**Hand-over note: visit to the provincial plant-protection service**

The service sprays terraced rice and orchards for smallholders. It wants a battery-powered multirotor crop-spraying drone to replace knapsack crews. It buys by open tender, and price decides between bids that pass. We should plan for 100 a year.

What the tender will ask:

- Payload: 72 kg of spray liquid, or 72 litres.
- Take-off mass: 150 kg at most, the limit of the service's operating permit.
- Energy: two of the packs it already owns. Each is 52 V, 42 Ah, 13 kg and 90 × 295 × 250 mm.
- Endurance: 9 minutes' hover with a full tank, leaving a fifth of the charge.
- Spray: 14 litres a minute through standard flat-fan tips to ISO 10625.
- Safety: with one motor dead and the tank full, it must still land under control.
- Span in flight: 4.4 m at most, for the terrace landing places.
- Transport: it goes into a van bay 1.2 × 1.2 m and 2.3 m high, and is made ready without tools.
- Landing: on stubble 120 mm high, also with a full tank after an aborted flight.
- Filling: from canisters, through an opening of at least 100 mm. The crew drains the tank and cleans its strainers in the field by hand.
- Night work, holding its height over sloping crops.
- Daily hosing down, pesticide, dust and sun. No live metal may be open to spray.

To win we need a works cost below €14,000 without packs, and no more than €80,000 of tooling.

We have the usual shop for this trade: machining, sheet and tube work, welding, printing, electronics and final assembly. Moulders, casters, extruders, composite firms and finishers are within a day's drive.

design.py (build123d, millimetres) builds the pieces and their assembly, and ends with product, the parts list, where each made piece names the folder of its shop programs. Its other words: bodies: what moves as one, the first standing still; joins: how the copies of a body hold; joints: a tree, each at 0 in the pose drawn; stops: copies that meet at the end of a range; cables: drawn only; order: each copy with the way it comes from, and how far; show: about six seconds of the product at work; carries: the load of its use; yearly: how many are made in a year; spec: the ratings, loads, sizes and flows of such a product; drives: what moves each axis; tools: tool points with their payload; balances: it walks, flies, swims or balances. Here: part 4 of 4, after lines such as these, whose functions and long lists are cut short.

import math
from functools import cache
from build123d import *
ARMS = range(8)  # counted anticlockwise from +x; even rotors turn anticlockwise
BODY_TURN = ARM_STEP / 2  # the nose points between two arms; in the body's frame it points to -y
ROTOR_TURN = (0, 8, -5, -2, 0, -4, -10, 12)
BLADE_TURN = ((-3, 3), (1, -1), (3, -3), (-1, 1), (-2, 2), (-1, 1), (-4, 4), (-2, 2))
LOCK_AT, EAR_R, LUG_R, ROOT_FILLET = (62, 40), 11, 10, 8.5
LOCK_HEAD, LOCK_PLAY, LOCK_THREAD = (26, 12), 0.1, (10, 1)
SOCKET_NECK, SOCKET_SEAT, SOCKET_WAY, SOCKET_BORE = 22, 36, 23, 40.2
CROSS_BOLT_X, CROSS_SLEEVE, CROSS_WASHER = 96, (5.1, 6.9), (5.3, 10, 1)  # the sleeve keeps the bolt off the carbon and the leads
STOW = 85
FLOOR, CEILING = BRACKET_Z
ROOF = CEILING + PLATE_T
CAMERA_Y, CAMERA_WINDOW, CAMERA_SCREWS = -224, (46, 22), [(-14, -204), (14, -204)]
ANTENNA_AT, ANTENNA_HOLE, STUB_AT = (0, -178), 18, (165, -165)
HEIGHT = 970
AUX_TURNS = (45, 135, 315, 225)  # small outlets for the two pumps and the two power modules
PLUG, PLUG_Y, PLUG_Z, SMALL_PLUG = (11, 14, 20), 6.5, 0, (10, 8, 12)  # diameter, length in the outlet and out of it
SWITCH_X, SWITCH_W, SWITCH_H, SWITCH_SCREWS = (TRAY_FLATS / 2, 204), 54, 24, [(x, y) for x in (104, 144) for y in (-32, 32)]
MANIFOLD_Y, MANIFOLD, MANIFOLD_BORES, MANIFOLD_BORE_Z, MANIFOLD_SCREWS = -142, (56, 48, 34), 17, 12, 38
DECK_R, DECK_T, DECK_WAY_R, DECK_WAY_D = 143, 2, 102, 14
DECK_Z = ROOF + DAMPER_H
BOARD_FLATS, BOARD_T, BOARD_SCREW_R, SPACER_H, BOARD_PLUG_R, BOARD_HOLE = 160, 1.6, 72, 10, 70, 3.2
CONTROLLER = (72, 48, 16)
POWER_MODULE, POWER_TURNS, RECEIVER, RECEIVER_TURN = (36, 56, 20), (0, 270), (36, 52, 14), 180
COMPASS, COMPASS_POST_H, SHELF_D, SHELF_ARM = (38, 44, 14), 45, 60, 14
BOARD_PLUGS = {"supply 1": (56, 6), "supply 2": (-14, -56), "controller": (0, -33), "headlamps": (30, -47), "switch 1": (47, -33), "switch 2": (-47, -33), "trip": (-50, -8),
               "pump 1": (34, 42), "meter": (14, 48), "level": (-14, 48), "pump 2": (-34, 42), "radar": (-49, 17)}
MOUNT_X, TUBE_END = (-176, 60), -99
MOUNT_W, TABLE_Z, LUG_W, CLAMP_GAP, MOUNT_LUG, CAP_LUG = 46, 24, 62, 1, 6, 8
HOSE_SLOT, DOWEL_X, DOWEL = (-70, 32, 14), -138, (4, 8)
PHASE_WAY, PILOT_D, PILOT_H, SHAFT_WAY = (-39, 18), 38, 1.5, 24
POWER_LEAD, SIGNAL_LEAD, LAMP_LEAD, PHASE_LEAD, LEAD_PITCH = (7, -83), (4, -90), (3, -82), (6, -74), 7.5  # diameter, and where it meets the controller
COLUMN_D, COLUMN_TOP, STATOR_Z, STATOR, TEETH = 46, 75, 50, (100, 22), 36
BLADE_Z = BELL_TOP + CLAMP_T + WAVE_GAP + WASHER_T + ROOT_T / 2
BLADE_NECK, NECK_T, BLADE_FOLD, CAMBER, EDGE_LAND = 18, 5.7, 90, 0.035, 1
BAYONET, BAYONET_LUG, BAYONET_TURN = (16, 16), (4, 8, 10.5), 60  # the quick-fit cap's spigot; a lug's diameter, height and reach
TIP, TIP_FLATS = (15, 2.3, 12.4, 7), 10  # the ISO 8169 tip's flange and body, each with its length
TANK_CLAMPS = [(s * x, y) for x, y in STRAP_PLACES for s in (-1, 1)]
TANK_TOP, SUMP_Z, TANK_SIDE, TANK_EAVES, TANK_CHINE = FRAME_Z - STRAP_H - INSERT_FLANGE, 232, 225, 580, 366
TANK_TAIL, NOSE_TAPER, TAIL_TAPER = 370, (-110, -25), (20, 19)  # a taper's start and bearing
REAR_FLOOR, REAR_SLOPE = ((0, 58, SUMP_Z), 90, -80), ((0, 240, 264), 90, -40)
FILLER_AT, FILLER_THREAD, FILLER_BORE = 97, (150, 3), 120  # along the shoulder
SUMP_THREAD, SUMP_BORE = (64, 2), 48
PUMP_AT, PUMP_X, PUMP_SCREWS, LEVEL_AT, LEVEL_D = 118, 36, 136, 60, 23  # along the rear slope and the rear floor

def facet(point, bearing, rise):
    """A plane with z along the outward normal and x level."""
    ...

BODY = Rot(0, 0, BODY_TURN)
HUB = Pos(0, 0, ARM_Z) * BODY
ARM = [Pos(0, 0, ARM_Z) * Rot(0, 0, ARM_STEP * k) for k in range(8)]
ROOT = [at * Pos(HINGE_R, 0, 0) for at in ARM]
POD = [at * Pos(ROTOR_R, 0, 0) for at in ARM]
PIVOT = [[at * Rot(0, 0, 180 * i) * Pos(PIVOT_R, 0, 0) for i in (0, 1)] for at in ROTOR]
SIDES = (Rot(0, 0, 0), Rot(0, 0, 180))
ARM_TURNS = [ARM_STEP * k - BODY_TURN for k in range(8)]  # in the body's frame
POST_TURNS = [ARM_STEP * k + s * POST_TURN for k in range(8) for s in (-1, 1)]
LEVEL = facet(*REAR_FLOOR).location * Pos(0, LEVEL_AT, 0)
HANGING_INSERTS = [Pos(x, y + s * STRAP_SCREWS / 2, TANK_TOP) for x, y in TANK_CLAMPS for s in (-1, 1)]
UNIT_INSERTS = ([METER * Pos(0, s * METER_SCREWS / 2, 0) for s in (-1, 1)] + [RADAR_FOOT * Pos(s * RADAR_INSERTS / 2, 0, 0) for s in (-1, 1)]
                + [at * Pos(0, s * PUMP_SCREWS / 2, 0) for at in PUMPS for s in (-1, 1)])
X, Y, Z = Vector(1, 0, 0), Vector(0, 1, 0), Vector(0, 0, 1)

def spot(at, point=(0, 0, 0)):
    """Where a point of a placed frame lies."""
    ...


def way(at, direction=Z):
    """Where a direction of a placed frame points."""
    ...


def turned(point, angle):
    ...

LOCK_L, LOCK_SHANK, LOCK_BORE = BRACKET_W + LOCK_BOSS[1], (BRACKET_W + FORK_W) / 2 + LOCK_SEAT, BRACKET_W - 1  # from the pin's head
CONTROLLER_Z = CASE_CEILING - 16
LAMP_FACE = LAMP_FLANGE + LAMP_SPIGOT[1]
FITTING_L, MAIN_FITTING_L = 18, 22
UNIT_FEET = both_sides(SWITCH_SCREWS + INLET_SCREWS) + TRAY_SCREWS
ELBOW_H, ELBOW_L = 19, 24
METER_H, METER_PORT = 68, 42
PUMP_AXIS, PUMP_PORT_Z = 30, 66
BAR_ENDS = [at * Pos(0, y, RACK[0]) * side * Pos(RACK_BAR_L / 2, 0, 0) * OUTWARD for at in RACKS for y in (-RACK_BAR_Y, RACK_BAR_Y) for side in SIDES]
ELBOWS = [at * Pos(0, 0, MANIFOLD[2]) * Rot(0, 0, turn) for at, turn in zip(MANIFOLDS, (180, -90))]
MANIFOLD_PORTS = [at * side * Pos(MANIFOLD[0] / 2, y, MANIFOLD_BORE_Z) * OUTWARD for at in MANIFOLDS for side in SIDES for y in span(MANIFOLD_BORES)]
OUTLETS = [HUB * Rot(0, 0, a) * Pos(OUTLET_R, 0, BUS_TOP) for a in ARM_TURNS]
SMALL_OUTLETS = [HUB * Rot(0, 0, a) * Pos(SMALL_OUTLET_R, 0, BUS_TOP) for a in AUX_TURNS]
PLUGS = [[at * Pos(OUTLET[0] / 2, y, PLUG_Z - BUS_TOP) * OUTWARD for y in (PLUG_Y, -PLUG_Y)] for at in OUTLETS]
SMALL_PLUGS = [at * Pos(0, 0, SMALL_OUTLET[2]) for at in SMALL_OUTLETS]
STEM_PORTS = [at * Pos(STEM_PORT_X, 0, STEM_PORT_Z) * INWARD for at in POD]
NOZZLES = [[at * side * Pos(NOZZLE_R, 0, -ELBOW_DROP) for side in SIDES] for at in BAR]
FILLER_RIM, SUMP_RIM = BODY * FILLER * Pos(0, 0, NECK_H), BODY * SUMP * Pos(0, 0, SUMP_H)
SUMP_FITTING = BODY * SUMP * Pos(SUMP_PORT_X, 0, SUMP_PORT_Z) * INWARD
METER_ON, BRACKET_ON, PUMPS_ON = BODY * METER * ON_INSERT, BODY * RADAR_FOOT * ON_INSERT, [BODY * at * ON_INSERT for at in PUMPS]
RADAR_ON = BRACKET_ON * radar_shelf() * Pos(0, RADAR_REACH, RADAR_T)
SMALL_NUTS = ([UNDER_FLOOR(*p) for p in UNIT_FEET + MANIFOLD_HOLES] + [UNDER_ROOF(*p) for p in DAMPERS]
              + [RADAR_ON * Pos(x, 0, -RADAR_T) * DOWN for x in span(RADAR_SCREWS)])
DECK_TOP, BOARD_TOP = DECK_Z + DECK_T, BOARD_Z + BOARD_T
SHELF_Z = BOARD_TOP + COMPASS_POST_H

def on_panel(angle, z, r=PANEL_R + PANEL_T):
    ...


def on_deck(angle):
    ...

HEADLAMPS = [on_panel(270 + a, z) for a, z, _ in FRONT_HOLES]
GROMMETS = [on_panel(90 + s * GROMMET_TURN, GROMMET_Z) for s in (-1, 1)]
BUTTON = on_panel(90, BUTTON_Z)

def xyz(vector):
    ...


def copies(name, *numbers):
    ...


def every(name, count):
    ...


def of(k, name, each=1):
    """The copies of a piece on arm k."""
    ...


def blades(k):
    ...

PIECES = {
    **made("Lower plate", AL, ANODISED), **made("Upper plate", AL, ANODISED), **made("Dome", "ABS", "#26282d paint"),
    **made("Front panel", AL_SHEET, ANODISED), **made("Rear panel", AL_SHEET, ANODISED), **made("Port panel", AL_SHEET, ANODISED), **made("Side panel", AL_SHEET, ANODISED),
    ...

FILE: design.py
ON_ARM = {"Arm socket": 1, "Hinge pin": 2, "Hinge screw": 2, "Root sleeve": 1, "Arm tube": 1, "Cross bolt": 1, "Cross nut": 1, "Motor mount": 1, "Mount cap": 1, "Mount screw": 6, "Mount dowel": 1, "Lead bush": 1,
          "Controller case": 1, "Case gasket": 1, "Speed controller": 1, "Case screw": 4, "Motor base": 1, "Motor screw": 4, "Stator": 1, "Bearing outer ring": 2,
          "Lamp base": 1, "Lamp board": 1, "Lamp screw": 2, "Lamp lens": 1, "Stem flange": 1, "Flange screw": 2, "Stem fitting": 1, "Stem nipple": 2, "Stem coupling": 1, "Ferrule": 2,
          "Spray tee": 1, "Drip valve": 1, "Nozzle arm": 2, "Nozzle tip": 2, "Nozzle cap": 2, "Cross sleeve": 1, "Cross washer": 2, "Bearing spring": 1, "Stem nut": 1, "Bar nut": 2, "Valve ring": 1}
ON_ROTOR = {"Bearing inner ring": 2, "Bearing spacer": 1, "Motor shaft": 1, "Motor bell": 1, "Magnet ring": 1, "Thrust washer": 1, "Shaft screw": 1, "Lower blade clamp": 1, "Clamp screw": 4,
            "Upper blade clamp": 1, "Pivot sleeve": 2, "Wave washer": 2, "Blade washer": 4, "Pivot bolt": 2}
ON_ROOT = {"Root bracket": 1, "Hinge bush": 2, "Stow plunger": 2, "Lock pin": 1, "Lock plunger": 1, "Lower plate screw": 4, "Upper plate screw": 4, "Bracket dowel": 4, "Rest screw": 2}
UNLOCKED = 360 * (LOCK_L - 6) / LOCK_THREAD[1]
bodies, joints, joins, stops, drives, order, cables = {"frame": []}, [], [], [], [], [], []


def parts(k):
    """Each piece's copies on arm k: a name, or a list of names."""
    return {name: of(k, name, each) if each > 1 else of(k, name)[0] for name, each in {**ON_ARM, **ON_ROTOR, **ON_ROOT}.items()}


def join(how, first, *others):
    joins.extend([first, other, how] for other in others)


# Every screw that has no locking nut is set with thread locker, and every fixed thread of the liquid lines with thread sealant.
for k in ARMS:
    c, n = parts(k), k + 1
    bodies[f"arm {n}"] = [copy for name, each in ON_ARM.items() for copy in of(k, name, each)]
    bodies[f"rotor {n}"] = [copy for name, each in ON_ROTOR.items() for copy in of(k, name, each)]
    bodies[f"lock {n}"] = [c["Lock pin"]]
    joints += [
        {"name": f"lock {n}", "type": "screw", "on": "frame", "moves": f"lock {n}", "at": xyz(spot(ROOT[k], (LOCK_AT[0], 0, LOCK_AT[1]))), "axis": xyz(way(ROOT[k], Y)),
         "pitch": LOCK_THREAD[1], "range": [0, UNLOCKED], "comes_out": True, "holds_by": [c["Lock plunger"], c["Lock pin"]]},
        # The plungers hold a raised arm with about 10 N m, against 2.5 on level ground, until the lock pin is screwed home again behind its keel.
        {"name": f"fold {n}", "type": "hinge", "on": "frame", "moves": f"arm {n}", "at": xyz(spot(ROOT[k])), "axis": xyz(way(ROOT[k], -Y)), "range": [0, STOW],
         "after": {f"lock {n}": UNLOCKED}, "holds_by": [c["Stow plunger"][0], c["Arm socket"]]},
        {"name": f"rotor {n}", "type": "hinge", "on": f"arm {n}", "moves": f"rotor {n}", "at": xyz(spot(POD[k], (0, 0, STATOR_Z))), "axis": [0, 0, 1]}]
    stops += [{"joint": f"fold {n}", "at": 0, "between": [c["Arm socket"], c["Rest screw"][0]]}, {"joint": f"fold {n}", "at": STOW, "between": [c["Arm socket"], "Upper plate-1"]}]
    for blade, letter, at, turn, washer in zip(blades(k), "ab", PIVOT[k], BLADE_TURN[k], c["Blade washer"][2:]):
        name, ends = f"blade {n}{letter}", [-BLADE_FOLD - turn, BLADE_FOLD - turn]
        bodies[name] = [blade]
        joints.append({"name": name, "type": "hinge", "on": f"rotor {n}", "moves": name, "at": xyz(spot(at, (0, 0, BLADE_Z))), "axis": [0, 0, 1], "range": ends, "holds_by": [washer, blade]})
        stops += [{"joint": name, "at": end, "between": [blade, c["Lower blade clamp"]]} for end in ends]
    # Direct drive at 95 rpm/V, so 0.1 N m/A: 8 N m at 80 A, 15 N m at 150 A, and 3600 rpm under load.
    drives.append({"joint": f"rotor {n}", "by": [c["Stator"], c["Magnet ring"]], "rated": 8, "peak": 15, "speed": 21600, "brake": False})
    join("press", c["Root bracket"], *c["Hinge bush"], *c["Bracket dowel"])
    join("glue", c["Arm socket"], c["Arm tube"], c["Cross sleeve"])  # epoxy, which also keeps the carbon off the aluminium
    join("clamp", c["Motor mount"], c["Arm tube"], c["Lamp base"])
    join("press", c["Mount cap"], c["Mount dowel"])
    join("press", c["Motor mount"], c["Lead bush"])
    join("glue", c["Controller case"], c["Speed controller"])  # heat-conducting adhesive
    join("press", c["Motor base"], c["Bearing outer ring"][0])
    join("glue", c["Motor base"], c["Stator"])  # heat-proof retaining compound
    join("press", c["Motor shaft"], c["Motor bell"], *c["Bearing inner ring"])
    join("glue", c["Motor bell"], c["Magnet ring"])  # heat-proof epoxy
    join("glue", c["Lamp base"], c["Lamp lens"])  # polyurethane sealant
    join("crimp", c["Stem coupling"], *c["Stem nipple"], *c["Ferrule"])
    join("press", c["Arm socket"], c["Root sleeve"])

bodies["filler cap"], bodies["sump cap"] = ["Filler cap-1", "Filler seal-1", "Vent valve-1"], ["Sump cap-1", "Sump seal-1", "Drain cock-1"]
for name, rim, size, turns in (("filler cap", FILLER_RIM, FILLER_THREAD, 7.5), ("sump cap", SUMP_RIM, SUMP_THREAD, 11)):
    joints.append({"name": name, "type": "screw", "on": "frame", "moves": name, "at": xyz(spot(rim)), "axis": xyz(way(rim)), "pitch": size[1], "range": [0, 360 * turns], "comes_out": True})
for n, at in enumerate(PUMPS_ON, 1):
    bodies[f"pump {n}"] = [f"Pump rotor-{n}"]
    joints.append({"name": f"pump {n}", "type": "hinge", "on": "frame", "moves": f"pump {n}", "at": xyz(spot(at, (0, 0, PUMP_AXIS))), "axis": xyz(way(at, Y))})
    drives.append({"joint": f"pump {n}", "by": [f"Pump case-{n}", f"Pump rotor-{n}"], "rated": 0.35, "peak": 0.7, "speed": 21000, "brake": False})

# The landing frame and its racks are bent in T4 and TIG welded in a jig. Like a bicycle's frame the whole is then solution treated, aged to T6 and coated.
join("weld", "Landing frame-1", "Landing frame-2", "Frame tie-4", "Frame tie-6", *every("Cross brace", 2))
join("weld", "Landing frame-2", "Frame tie-3", "Frame tie-5", *every("Cross brace", 2))
join("weld", "Hanger-1", *copies("Frame tie", 1, 2, 3, 4, 7, 8), *copies("Rack gusset", 1, 3, 6, 8))
join("weld", "Hanger-2", *copies("Frame tie", 1, 2, 5, 6, 7, 8), *copies("Rack gusset", 2, 4, 5, 7))
for i in (0, 1):
    struts = copies("Rack strut", *range(4 * i + 1, 4 * i + 5))
    join("weld", f"Rack loop-{2 * i + 1}", *struts, *copies("Rack bar", 2 * i + 1, 2 * i + 2))
    join("weld", f"Rack loop-{2 * i + 2}", *struts)
    join("tie", f"Rack loop-{2 * i + 1}", *copies("Pack strap", 2 * i + 1, 2 * i + 2))
for n in range(4):
    join("weld", f"Rack loop-{n + 1}", *copies("Rack gusset", 2 * n + 1, 2 * n + 2))
    join("press", f"Rack bar-{n + 1}", *copies("Bar plug", 2 * n + 1, 2 * n + 2))
    join("press", f"Hanger-{n // 2 + 1}", f"Hanger plug-{n + 1}")
join("crimp", "Tank-1", *every("Tank insert", len(HANGING_INSERTS + UNIT_INSERTS)))
join("weld", "Tank-1", "Filler neck-1", "Sump neck-1")  # spin welds
join("snap", "Tank-1", "Level sensor-1")  # its bung is swollen behind the wall by its own nut
for n, tube in enumerate(copies("Landing frame", 2, 1, 2, 1) + copies("Hanger", 1, 1, 2, 2), 1):
    join("glue", tube, f"Tank pad-{n}")  # self-adhesive
join("snap", "Filler cap-1", "Vent valve-1")
NUTS = every("Small clinch nut", len(SMALL_NUTS))
FLOOR_NUTS, ROOF_NUTS, RADAR_NUTS = (NUTS[:-6], ["Large clinch nut-1"]), NUTS[-6:-2] + ["Large clinch nut-2"], NUTS[-2:]  # the floor's from below, and from above
join("press", "Lower plate-1", *FLOOR_NUTS[0], *FLOOR_NUTS[1])
join("press", "Upper plate-1", *ROOF_NUTS)
join("press", "Radar bracket-1", *RADAR_NUTS)
join("snap", "Rear panel-1", *every("Grommet", 2))
ALL_OUTLETS = every("Power outlet", len(OUTLETS)) + every("Small outlet", len(SMALL_OUTLETS))
join("glue", "Bus insulator-1", "Plus busbar-1", "Minus busbar-1")  # epoxy film
join("solder", "Plus busbar-1", *ALL_OUTLETS)
join("solder", "Minus busbar-1", *ALL_OUTLETS)
join("glue", "Potting-1", "Bus tray-1", "Plus busbar-1", "Minus busbar-1")
for n in range(1, len(OUTLETS) + 1):  # a plug is held by its contacts and its own latch
    join("press", f"Power outlet-{n}", *copies("Power plug", 2 * n - 1, 2 * n))
for n in range(1, len(SMALL_OUTLETS) + 1):
    join("press", f"Small outlet-{n}", f"Small plug-{n}")
join("glue", "Deck-1", *every("Power module", 2), "Receiver-1")  # foam tape
join("glue", "Compass shelf-1", "Satellite compass-1")  # foam tape
join("glue", "Signal board-1", "Flight controller-1")  # foam tape


# ---------------------------------------------------------------- order of assembly
def put(names, direction=None, travel=40):
    step = {"put": [names] if isinstance(names, str) else list(names)}
    return step if direction is None else {**step, "from": xyz(direction), "travel": travel}


def put_by(name, *moves):
    return {"put": [name], "path": [xyz(move) for move in moves]}


def swing(step, at, axis, angle):
    return {**step, "turn": {"at": xyz(at), "axis": xyz(axis), "angle": angle}}


def group(name, *steps):
    order.append({"group": name, "steps": list(steps)})
    return "@" + name


RIGHT, REAR = way(BODY, X), way(BODY, Y)
racks = [group(f"rack {i + 1}", put(f"Rack loop-{2 * i + 1}"), put(copies("Rack bar", 2 * i + 1, 2 * i + 2), Z), put(copies("Rack strut", *range(4 * i + 1, 4 * i + 5)), Z, 120),
               put(f"Rack loop-{2 * i + 2}", Z)) for i in (0, 1)]
order += [put("Hanger-1"), put(copies("Frame tie", 1, 2, 7, 8), REAR, 150), put("Hanger-2", REAR), put(copies("Frame tie", 3, 4), -REAR, 150), put(copies("Frame tie", 5, 6), REAR, 150),
          put("Landing frame-1", RIGHT, 420), put(every("Cross brace", 2), -RIGHT, 800), put("Landing frame-2", -RIGHT, 420),
          put(copies("Rack gusset", 1, 2, 3, 4), RIGHT), put(copies("Rack gusset", 5, 6, 7, 8), -RIGHT), put(racks[0], RIGHT, 150), put(racks[1], -RIGHT, 150),
          {"put": every("Pack strap", 4), "in_place": "tied"},
          *[put(f"Bar plug-{n}", way(at), 14) for n, at in enumerate(BAR_ENDS, 1)], put(every("Hanger plug", 4), -Z, 14),
          put(every("Tank pad", len(TANK_CLAMPS)), -Z), put(every("Hub strap", 4), -Z), put(every("Saddle", 4), Z)]

filler = group("filler", put("Filler cap-1"), put("Vent valve-1", -way(FILLER_RIM)), put("Filler seal-1", -way(FILLER_RIM)))
sump = group("sump", put("Sump cap-1"), put("Sump seal-1", Z), put("Drain cock-1", -Z))
shelf = group("shelf", put("Radar bracket-1"), put(RADAR_NUTS, Z))
tank = group("tank", put("Tank-1"), put("Filler neck-1", way(FILLER_RIM)), put("Sump neck-1", -Z),
             *[put(f"Tank insert-{n}", way(BODY * at)) for n, at in enumerate(HANGING_INSERTS + UNIT_INSERTS, 1)],
             put("Level sensor-1", way(BODY * LEVEL), 70), put("Fill screen-1", way(FILLER_RIM), 100), put(filler, way(FILLER_RIM)),
             put("Sump fitting-1", way(SUMP_FITTING)), put("Outlet strainer-1", -Z, 60), put(sump, -Z))
order += [swing(put(tank, -(REAR + Z).normalized(), 800), spot(BODY, (0, 260, 560)), RIGHT, 35),  # tail first, between the cross braces
          put(every("Tank strap", len(TANK_CLAMPS)), Z), put(every("Tank bolt", len(HANGING_INSERTS)), Z, 50),
          put("Flow meter-1", way(METER_ON)), put(shelf, way(METER_ON)), put(every("Unit screw", 4), way(METER_ON), 70), put("Radar-1", -Z), put(every("Radar screw", 2), -Z, 130)]
order += [put([f"Pump case-{n}", f"Pump rotor-{n}"], way(at), 60) for n, at in enumerate(PUMPS_ON, 1)] + [put(copies("Unit screw", 5, 6, 7, 8), way(PUMPS_ON[0]), 80)]

roots = []
for k in ARMS:
    c, side = parts(k), way(ROOT[k], Y)
    roots.append(group(f"root {k + 1}", put(c["Root bracket"]), put(c["Bracket dowel"][:2] + c["Rest screw"], -Z), put(c["Bracket dowel"][2:], Z),
                       put_by(c["Hinge bush"][0], -12 * side, 70 * Z), put_by(c["Hinge bush"][1], 12 * side, 70 * Z),
                       put_by(c["Lock plunger"], -14 * side, 70 * Z), put(c["Arm socket"], Z, 80), put(c["Root sleeve"], way(ROOT[k], X), 100),
                       put(c["Hinge pin"][0], side), put(c["Hinge pin"][1], -side), put(c["Hinge screw"], way(ROOT[k], -X)),
                       put(c["Stow plunger"][0], side), put(c["Stow plunger"][1], -side)))
busbars = group("busbars", put("Minus busbar-1"), put("Bus insulator-1", Z), put("Plus busbar-1", Z), put(ALL_OUTLETS, Z))
distributor = group("distributor", put("Bus tray-1"), put(busbars, Z), {"put": ["Potting-1"], "in_place": "poured"})
manifolds = [group(f"manifold {i + 1}", put(f"Manifold-{i + 1}"), *[put(f"Manifold fitting-{j + 1}", way(MANIFOLD_PORTS[j])) for j in range(4 * i, 4 * i + 4)]) for i in (0, 1)]
roof = group("roof", put("Upper plate-1"), put(ROOF_NUTS, -Z))
hub = group("hub", put("Lower plate-1"), put(FLOOR_NUTS[0], -Z), put(FLOOR_NUTS[1], Z), put(distributor, Z),
            *[put(f"{name}-{n}", way(HUB * side, X)) for name in ("Main switch", "Pack socket") for n, side in enumerate(SIDES, 1)], put(every("Foot screw", len(UNIT_FEET)), Z, 90),
            *[put(root, Z, 90) for root in roots], put(every("Lower plate screw", 4 * len(ARMS)), -Z), put("Stub antenna-1", -Z),
            put(every("Edge post", 16), Z), put(every("Post screw", 16), -Z), *[put(m, Z, 90) for m in manifolds], put(every("Manifold screw", 4), Z, 90),
            put(every("Feed elbow", 2), Z, 60))
order += [put(hub, Z, 80), put(every("Hub bolt", 8), Z, 100), put(roof, Z, 60), put(every("Upper plate screw", 4 * len(ARMS)), Z)]

for k in ARMS:
    c, n, out = parts(k), k + 1, way(POD[k], X)
    bearings = [list(pair) for pair in zip(c["Bearing outer ring"], c["Bearing inner ring"])]
    bell = group(f"bell {n}", put(c["Motor bell"]), put(c["Motor shaft"], Z, 70), put(c["Magnet ring"], -Z, 60))
    motor = group(f"motor {n}", put(c["Motor base"]), put(bearings[0], -Z), put(c["Bearing spacer"], Z, 50), put(c["Bearing spring"], Z), put(bearings[1], Z),
                  put(c["Stator"], Z), put(bell, Z, 70), put(c["Thrust washer"], -Z), put(c["Shaft screw"], -Z))
    hood = group(f"controller {n}", put(c["Controller case"]), put(c["Speed controller"], -Z))
    pod = group(f"pod {n}", put(c["Motor mount"]), put(c["Lead bush"], Z), put(motor, Z), put(c["Motor screw"], -Z), put(c["Case gasket"], Z), put(hood, Z, 70), put(c["Case screw"], Z, 50))
    lamp = group(f"lamp {n}", put(c["Lamp base"]), put(c["Lamp board"], out), put(c["Lamp screw"], out), put(c["Lamp lens"], out))
    valve = group(f"drip valve {n}", put(c["Drip valve"]), put(c["Valve ring"], Z))
    branches = []
    for letter, at, arm, lock, cap, tip in zip("ab", NOZZLES[k], c["Nozzle arm"], c["Bar nut"], c["Nozzle cap"], c["Nozzle tip"]):
        nozzle = group(f"nozzle {n}{letter}", put(cap), put(tip, Z))
        branches.append(put(group(f"branch {n}{letter}", put(arm), put(lock, way(at, -X)), swing(put(nozzle, -Z), spot(at), Z, -BAYONET_TURN)), way(at, X)))
    bar = group(f"spray bar {n}", put(c["Stem nipple"][1]), put(c["Stem nut"], -Z), put(c["Spray tee"], -Z), put(valve, -Z, 60), *branches,
                put(c["Stem coupling"], Z), put(c["Ferrule"][1], Z, 60), put(c["Ferrule"][0], Z))
    stem = group(f"stem {n}", put(c["Mount cap"]), put(c["Mount dowel"], -Z), put(c["Stem flange"], -Z), put(c["Flange screw"], -Z, 60), put(c["Stem fitting"], -out),
                 put(c["Stem nipple"][0], -Z), put(bar, -Z))
    order += [put(c["Arm tube"], out, 100), put(c["Cross sleeve"], Z, 60), put(c["Cross washer"][0], Z), put(c["Cross bolt"], Z, 70), put(c["Cross washer"][1], -Z), put(c["Cross nut"], -Z),
              put(pod, Z, 60), put(lamp, out, 60), put(stem, -Z, 60), put(c["Mount screw"], Z, 90)]

deck = group("deck", put("Deck-1"), put(every("Board spacer", 4), Z), put(every("Spacer nut", 4), -Z), put("Signal board-1", Z), put(every("Compass post", 4), Z),
             put(["Flight controller-1", *every("Power module", 2), "Receiver-1"], Z), put("Compass shelf-1", Z), put(every("Board screw", 4), Z), put("Satellite compass-1", Z))
front = group("front panel", put("Front panel-1"), *[step for n, at in enumerate(HEADLAMPS, 1) for step in (put(f"Headlamp-{n}", way(at)), put(f"Headlamp nut-{n}", -way(at)))])
rear = group("rear panel", put("Rear panel-1"), put("Stop button-1", REAR), put("Button nut-1", -REAR), *[put(f"Grommet-{n}", way(at)) for n, at in enumerate(GROMMETS, 1)],
             {"put": every("Cable tie", 2), "in_place": "tied"})
order += [put_by(f"Power plug-{2 * k + i + 1}", (PLUG[1] + 2) * way(at), 60 * Z) for k, pair in enumerate(PLUGS) for i, at in enumerate(pair)]
order += [put(every("Small plug", len(SMALL_PLUGS)), Z), put(every("Damper", 4), Z), put(deck, Z, 60), put(every("Deck screw", 4), Z), put("Camera-1", Z), put(every("Camera screw", 2), Z, 60)]
for name, angle in [(front, 270), (rear, 90), ("Port panel-1", 0), ("Port panel-2", 180), *zip(every("Side panel", 4), (45, 135, 225, 315))]:
    order.append(put_by(name, 3 * way(on_panel(angle, 0)), 120 * Z) if name not in (front, rear) else put(name, way(on_panel(angle - BODY_TURN, 0)), 60))  # slantwise, past the bracket's boss
order += [put(f"Panel screw-{n}", way(on_panel(a, 0))) for n, a in enumerate(POST_TURNS, 1)] + [put("Dome-1", Z, 110)]
order += [put(f"Dome screw-{n}", way(on_panel(a, 0))) for n, a in enumerate(POST_TURNS, 1)] + [put("Antenna-1", Z, 130)]
for k in ARMS:
    c = parts(k)
    order += [put(c["Lock pin"], way(ROOT[k], Y), LOCK_L + 5), put(c["Lower blade clamp"], Z), put(c["Clamp screw"], Z), put(c["Pivot sleeve"], Z), put(c["Wave washer"], Z),
              put(c["Blade washer"][:2], Z), put(blades(k), Z, 50),
              put(c["Blade washer"][2:], Z), put(c["Upper blade clamp"], Z), put(c["Pivot bolt"], Z)]

# Rails. The racks stand empty, so the supply begins at the two pack sockets.
#   52 V (60.9 V full) from two 14S 42 Ah packs in parallel: 360 to 400 A in hover, 1000 A at full thrust, 1200 A peak. Each socket plugs into a
#     fused soft-start switch (500 A, 800 A for 30 s), and that onto tabs of 88 mm2 on the potted busbars. One side alone carries the hover.
#   Stop: each switch is opened by its own pole of the stop button, so one lost contact drops one pack only. From outside the rotors' ring the pilot
#     opens both by radio: the receiver drives the trip line, and they stay off until the button is worked. Either cuts every drive.
#   52 V, 45 A in hover and 150 A peak an arm: outlet with a 125 A fuse, two plugs, a twisted pair of 10 mm2 silicone leads, speed controller,
#     three 8 mm2 phase leads with bullet plugs, stator. The leads are drawn through the arm from the pod, one plug at a time.
#   52 V, 3 A a pump: small outlet with a 10 A fuse, plug and a two-core lead to the pump's own driver.
#   12 V, 5 A twice, each from a power module on its own fused outlet. The first feeds the signal board's first 5 V regulator and, each through its
#     own fuse, radar, flow meter and every lamp. The second feeds only the second regulator, and the receiver with the camera.
#   5 V, 2 A twice, to the flight controller's two inputs; either keeps it, the satellite compass and the throttle buffer alive.
#   Each arm's six-core signal cable carries throttle, CAN and the lamp's 12 V. On that CAN bus the controllers report speed, current and heat,
#     and the main switches each pack's volts and amps. The radar has a bus of its own. The motors have no brakes or encoders.
# Liquid: sump, strainer, flow meter, two pumps, front and rear manifold, a hose in each arm, stem, tee, two nozzles.
RED, BLACK_LEAD, HOSE = "#c0281e plastic", "black rubber", "clear"


def via(at, point, direction, body="frame"):
    return [body, xyz(spot(at, point)), xyz(way(at, Vector(direction).normalized()))]


def cable(d, finish, *through):
    cables.append({"d": d, "finish": finish, "through": list(through)})


def down_to_board(angle, plug, side=0):
    """Up through the deck's way at that angle, and over to a socket on the board."""
    at = HUB * Rot(0, 0, angle)
    return [via(at, (DECK_WAY_R, side, ROOF), Z), via(at, (DECK_WAY_R, side, BOARD_TOP + 12), Z), via(HUB, (*plug, BOARD_TOP + 12), -Z), via(HUB, (*plug, BOARD_TOP), -Z)]


def backward(through):
    return [[body, point, [-v for v in direction]] for body, point, direction in through[::-1]]


def in_arm(k, near_hinge, in_tube):
    """Past the hinge, through the socket, beside the cross bolt and along the tube."""
    arm = f"arm {k + 1}"
    return [via(ROOT[k], (SOCKET_NECK + 4, *near_hinge), X, arm), via(ROOT[k], (CROSS_BOLT_X - 20, *in_tube), X, arm), via(POD[k], (TUBE_END - 8, *in_tube), X, arm)]


def to_controller(k, lead, row, start=TABLE_Z - 2):
    """Up through the mount's window and the gasket."""
    return [via(POD[k], (lead[1], row * LEAD_PITCH, z), Z, f"arm {k + 1}") for z in (start, CONTROLLER_Z)]


for k in ARMS:
    arm, at, pod = f"arm {k + 1}", ARM[k], POD[k]
    for s, colour, mouth in zip((1, -1), (RED, BLACK_LEAD), PLUGS[k]):  # without their twist
        cable(POWER_LEAD[0], colour, via(mouth, (0, 0, PLUG[2]), Z), via(at, (150, 3.6 * s, 6), X), *in_arm(k, (3.6 * s, 4.6), (LEAD_PITCH * s, 3)), *to_controller(k, POWER_LEAD, s))
    cable(SIGNAL_LEAD[0], "grey plastic", *backward(down_to_board(ARM_TURNS[k], turned((BOARD_PLUG_R, 0), ARM_TURNS[k]))), via(at, (124, -6, 18), (1, -0.4, -0.5)), via(at, (160, -12, -3), X),
          *in_arm(k, (-4.5, -3.5), (-6.5, -5)), *to_controller(k, SIGNAL_LEAD, 0))
    for row, (x, y) in ((-1, (1.8, -3.1)), (0, (-3.6, 0)), (1, (1.8, 3.1))):
        cable(PHASE_LEAD[0], BLACK_LEAD, *backward(to_controller(k, PHASE_LEAD, row, 16)), via(pod, ((PHASE_LEAD[1] + PHASE_WAY[0] + x) / 2, 6.5 * row, -1), X, arm),
              via(pod, (PHASE_WAY[0] + x, y, 16), Z, arm), via(pod, (PHASE_WAY[0] + x, y, STATOR_Z - 4), Z, arm))
    cable(LAMP_LEAD[0], BLACK_LEAD, *backward(to_controller(k, LAMP_LEAD, 0, 10)), via(pod, (-62, -9, -8), X, arm), via(pod, (20, 0, 0), X, arm),
          via(pod, (MOUNT_X[1] + LAMP_FACE, 0, 0), X, arm))
    # The manifold's outer bore feeds the two arms beside it, its inner bore the next two.
    half = HUB if math.sin(math.radians(ARM_TURNS[k])) < 0 else HUB * Rot(0, 0, 180)
    towards = half.inverse() * at
    s, near = math.copysign(1, way(towards, X).X), abs(way(towards, X).X) < 0.5
    mouth = via(half, (s * (MANIFOLD[0] / 2 + FITTING_L), MANIFOLD_Y + (-1 if near else 1) * MANIFOLD_BORES / 2, FLOOR + MANIFOLD_BORE_Z), (s, 0, 0))
    lane = [] if near else [via(half, (s * 88, -112, -19), (s * 0.7, 0.7, 0)), via(half, (s * 118, -78, -17), (s * 0.85, 0.5, 0))]
    cable(8, HOSE, mouth, *lane, via(at, (182 if near else 176, 2 * s if near else 3, -11), (1, 0, 0.2)), *in_arm(k, (2.4, -4.2), (8, -5)),
          via(pod, (HOSE_SLOT[0], 0, -23), (0.55, 0, -0.83), arm), via(STEM_PORTS[k], (0, 0, FITTING_L), -Z, arm))

for n, s in enumerate((1, -1), 1):  # to each main switch: its pole of the stop button, and trip line and CAN
    top = FLOOR + SWITCH_H
    cable(3, BLACK_LEAD, via(BUTTON, (0, 0, -24), -Z), via(HUB, (s * 16, 196, 8), (s * 0.3, -0.6, 0.6)), via(HUB, (s * 62, 150, 30), (s * 0.8, -0.6, 0)),
          via(HUB, (s * 150, 62, 30), (s * 0.4, -0.9, 0)), via(HUB, (s * 168, 12, 8), -Z), via(HUB, (s * 168, 12, top), -Z))
    cable(4, "grey plastic", via(HUB, (s * 100, -14, top), Z), via(HUB, (s * 90, -44, 20), (-s * 0.4, -0.85, 0.3)), *down_to_board(270 + 45 * s, BOARD_PLUGS[f"switch {n}"], 3.5 * s))


def through_grommet(i, across, up):
    return [via(GROMMETS[i], (-up, across, z), -Z) for z in (12, -12)]


def up_the_tail(i, across, up, x):
    """Behind the tank and into the hub's rear panel."""
    return [via(BODY, (x, TANK_TAIL + 12, 470), Z), via(BODY, (x, TANK_TAIL + 12, 600), Z), *through_grommet(i, across, up)]


def from_small_plug(i, side):
    """Up, and out over the arms' outlets."""
    return [via(SMALL_PLUGS[i], (0, 0, SMALL_PLUG[2]), Z), via(HUB * Rot(0, 0, AUX_TURNS[i]), (56, side, 28), X)]


cable(12, HOSE, via(SUMP_FITTING, (0, 0, MAIN_FITTING_L), Z), via(BODY, (-104, -46, 214), (0, -1, 0.1)), via(BODY, (-102, -104, 230), (0.2, -1, 0.4)), via(METER_ON, (-METER_PORT, 0, 34), X))
for i, (pump, s) in enumerate(zip(PUMPS_ON, (1, -1))):
    cable(10, HOSE, via(METER_ON, (METER_PORT, 0, 24 + 20 * i), X), via(BODY, (84, -104 - 8 * i, 242 - 20 * i), (0, 1, -0.35)), via(BODY, (84, 20, 212 - 16 * i), Y),
          via(BODY, (s * PUMP_X, 250, 226 - 12 * i), (0, 1, 0.3)), via(pump, (0, -30, PUMP_PORT_Z), Y), via(pump, (0, 2, PUMP_PORT_Z), Y))
    lane = ([via(HUB, (12, 200, 23), (-0.4, -1, 0))] if i == 0 else
            [via(HUB, (-24, 196, 25), (-0.2, -1, 0)), *[via(HUB * Rot(0, 0, a), (154, 0, 23), Y) for a in (120, 150, 180, 210, 240)]])
    cable(10, HOSE, via(pump, (0, 62, PUMP_PORT_Z), Y), via(BODY, (s * PUMP_X, TANK_TAIL + 56, 460), Z), via(BODY, (s * PUMP_X, TANK_TAIL + 30, 610), Z), *through_grommet(i, 0, 5), *lane,
          via(ELBOWS[1 - i], (ELBOW_L, 0, ELBOW_H), -X))
    cable(6, BLACK_LEAD, via(pump, (-s * 20, 56, 40), Y), *up_the_tail(i, -5 * s, -3, s * 48), via(HUB, (s * 36, 172, 19), (s * 0.3, -1, 0)),
          via(HUB, (s * 62, 96, 22), (0, -1, 0.1)), *backward(from_small_plug(i, 0)))
    cable(3, "grey plastic", via(pump, (-s * 8, 56, 40), Y), *up_the_tail(i, 2 * s, -2.5, s * 40), via(HUB, (s * 40, 150, 26), (s * 0.4, -0.9, 0)),
          *down_to_board(AUX_TURNS[i], BOARD_PLUGS[f"pump {i + 1}"], 3.5 * s))
UNDER_TANK = lambda s, x: [via(BODY, (x, -30, 214), Y), via(BODY, (x, 70, 222), (0, 1, 0.1)), via(BODY, (s * 76, 240, 252), (0, 1, 0.5)),
                           via(BODY, (s * 74, TANK_TAIL + 6, 412), (0, 0.5, 0.87))]
cable(3, BLACK_LEAD, via(METER_ON, (26, -30, 20), -Y), *UNDER_TANK(1, 62), *up_the_tail(0, 6, -2.5, 20), via(HUB, (34, 150, 21), (0.4, -0.9, 0)), *down_to_board(45, BOARD_PLUGS["meter"], -3.5))
cable(4, BLACK_LEAD, via(RADAR_ON, (0, -36, 30), -Y), via(BODY, (-52, -220, 318), (-0.2, 0.84, -0.5)), *UNDER_TANK(-1, -62), *up_the_tail(1, -1, -7, -20),
      via(HUB, (-34, 150, 21), (-0.4, -0.9, 0)), *down_to_board(135, BOARD_PLUGS["radar"], 3.5))
cable(3, BLACK_LEAD, via(BODY * LEVEL, (0, 0, 14), Z), via(BODY * LEVEL, (0, 16, 28), Y), *[via(BODY * facet(*REAR_SLOPE).location, (0, y, 20), Y) for y in (20, 180)], *up_the_tail(1, -6, -2.5, -8),
      via(HUB, (-28, 150, 21), (-0.4, -0.9, 0)), *down_to_board(135, BOARD_PLUGS["level"], 0))

for n, angle in enumerate(POWER_TURNS, 1):  # from the busbars to each power module, and on to the board
    way_up, at, plug_at = HUB * Rot(0, 0, AUX_TURNS[n + 1]), on_deck(angle), BOARD_PLUGS[f"supply {n}"]
    cable(4, RED, *from_small_plug(n + 1, 0), via(way_up, (DECK_WAY_R - 4, 0, DECK_Z - 4), Z), via(way_up, (DECK_WAY_R - 4, 0, DECK_TOP + 4), Z),
          via(at, (-14, -52, 22), (0.6, 0.8, 0)), via(at, (0, -POWER_MODULE[1] / 2, 12), Y))
    cable(4, RED, via(at, (-6, -12 if n == 2 else 12, POWER_MODULE[2]), Z), via(HUB, (*plug_at, BOARD_TOP + 14), -Z), via(HUB, (*plug_at, BOARD_TOP), -Z))
cable(4, RED, via(on_deck(POWER_TURNS[1]), (10, -POWER_MODULE[1] / 2, 12), -Y), via(on_deck(225), (12, 0, 10), -Y), via(on_deck(RECEIVER_TURN), (12, RECEIVER[1] / 2, 8), -Y))
cable(4, "grey plastic", via(HUB, (0, -10, BOARD_TOP + CONTROLLER[2]), Z), via(HUB, (*BOARD_PLUGS["controller"], BOARD_TOP + 16), -Z), via(HUB, (*BOARD_PLUGS["controller"], BOARD_TOP), -Z))
cable(3, BLACK_LEAD, via(HUB, (COMPASS[0] / 2, 16, SHELF_Z + 9), X), via(HUB, (38, 16, SHELF_Z - 6), -Z), via(HUB, (28, 14, BOARD_TOP + CONTROLLER[2]), -Z))
cable(3, BLACK_LEAD, via(on_deck(RECEIVER_TURN), (-RECEIVER[0] / 2, -12, 10), -X), via(HUB, (-68, 10, BOARD_TOP + 14), X), via(HUB, (-CONTROLLER[0] / 2, 4, BOARD_TOP + 9), X))
cable(3, BLACK_LEAD, via(on_deck(RECEIVER_TURN), (-8, 12, RECEIVER[2]), Z), via(HUB, (*BOARD_PLUGS["trip"], BOARD_TOP + 14), -Z), via(HUB, (*BOARD_PLUGS["trip"], BOARD_TOP), -Z))
cable(3, BLACK_LEAD, via(HUB, (0, CAMERA_Y + CAMERA_WINDOW[1] / 2 - 1.5, ROOF + 30), Y), via(HUB, (-40, -160, DECK_TOP + 24), (-0.5, 0.85, 0)), via(HUB, (-96, -70, DECK_TOP + 22), (-0.5, 0.85, 0)),
      via(on_deck(RECEIVER_TURN), (-8, RECEIVER[1] / 2, 8), -Y))
for start, y in ((via(HUB, (*ANTENNA_AT, ROOF - 7), -Z), 2), (via(HUB, (*STUB_AT, FLOOR + 4), Z), -2)):
    lane = [via(HUB, (-16, -166, 20), (-0.8, 0.6, 0))] if y > 0 else [via(HUB, (132, -132, 4), (-0.6, 0.6, 0.4)), via(HUB, (60, -116, 28), (-1, 0, 0)), via(HUB, (-40, -112, 24), (-0.9, 0.3, 0))]
    way_up = HUB * Rot(0, 0, 225)
    cable(2, BLACK_LEAD, start, *lane, via(way_up, (DECK_WAY_R + 2 + y / 2, 2.5 - y / 2, ROOF), Z), via(way_up, (DECK_WAY_R + 2 + y / 2, 2.5 - y / 2, DECK_TOP + 4), Z),
          via(on_deck(RECEIVER_TURN), (2 + y, 44, 14), (0.3, -1, -0.2)), via(on_deck(RECEIVER_TURN), (2 + 2 * y, RECEIVER[1] / 2, 8), -Y))
for at, s in zip(HEADLAMPS, (-1, 1)):
    cable(3, BLACK_LEAD, via(at, (0, 0, -16), -Z), via(HUB, (s * 16, -186, 10), (0.2, 1, 0.3)), via(HUB, (44, -128, 24 + 2 * s), (0.5, 0.8, 0)), *down_to_board(315, BOARD_PLUGS["headlamps"], -2.5 + 1.6 * s))

SPIN = {**{f"rotor {k + 1}": 1440 * (-1) ** k for k in ARMS}, "pump 1": 1440, "pump 2": 1440}
STOWED = {name: value for k in ARMS for name, value in ((f"rotor {k + 1}", SPIN[f"rotor {k + 1}"] - ROTOR_TURN[k]), (f"lock {k + 1}", UNLOCKED),
                                                         (f"blade {k + 1}a", BLADE_FOLD - BLADE_TURN[k][0]), (f"blade {k + 1}b", -BLADE_FOLD - BLADE_TURN[k][1]))}


def flow(bar, inlet, outlet, bore):
    return {"of": "water", "bar": bar, "in": xyz(inlet), "out": xyz(outlet), "bore": bore}


# The hoses join these three stretches: tank to sump fitting, through a manifold, and stem fitting to nozzle.
flows = [flow(0.05, spot(BODY, (0, 0, SUMP_Z + 60)), spot(SUMP_FITTING, (0, 0, MAIN_FITTING_L - 2)), 3),
         flow(4, spot(ELBOWS[0], (ELBOW_L - 2, 0, ELBOW_H)), spot(MANIFOLD_PORTS[0], (0, 0, FITTING_L - 2)), 4),
         flow(4, spot(STEM_PORTS[ARMS[0]], (0, 0, FITTING_L - 2)), spot(NOZZLES[ARMS[0]][0], (0, 0, -TIP[1] - TIP[3] + 1)), 1)]

# The arms are alike, so one stands for all: full thrust, and the pumps' pressure. The pulls of a rotor's two blades cancel in its clamp.
loads = [{"on": "Lower blade clamp-1", "newtons": 340, "way": [0, 0, 1], "at": xyz(spot(POD[ARMS[0]], (0, 0, BLADE_Z)))}, {"in": "Spray tee-1", "bar": 4}]

product = {
    "name": "Eight-rotor crop-spraying drone",
    "yearly": 100,
    "pieces": PIECES,
    "bodies": bodies,
    "joins": joins,
    "joints": joints,
    "stops": stops,
    "drives": drives,
    "tools": [{"on": "Tank-1", "at": xyz(spot(BODY, (0, 0, 450))), "payload_kg": 72}],
    "balances": True,
    "carries": [{"on": ["Tank-1"], "newtons": 706}, {"on": copies("Rack bar", 1, 2), "newtons": 128}, {"on": copies("Rack bar", 3, 4), "newtons": 128}],
    "cables": cables,
    "order": order,
    "show": [{"light": True, "seconds": 0.3}, {"move": SPIN, "seconds": 3.2, "steady": True}, {"move": STOWED, "seconds": 1},
             {"move": {f"fold {k + 1}": STOW for k in ARMS}, "seconds": 1.8}, {"move": {f"lock {k + 1}": 0 for k in ARMS}, "seconds": 0.7}],
    "spec": {"grams": 51000, "size": [None, None, HEIGHT], "volts": 52, "watts": 18600, "loads": loads, "flows": flows},
}
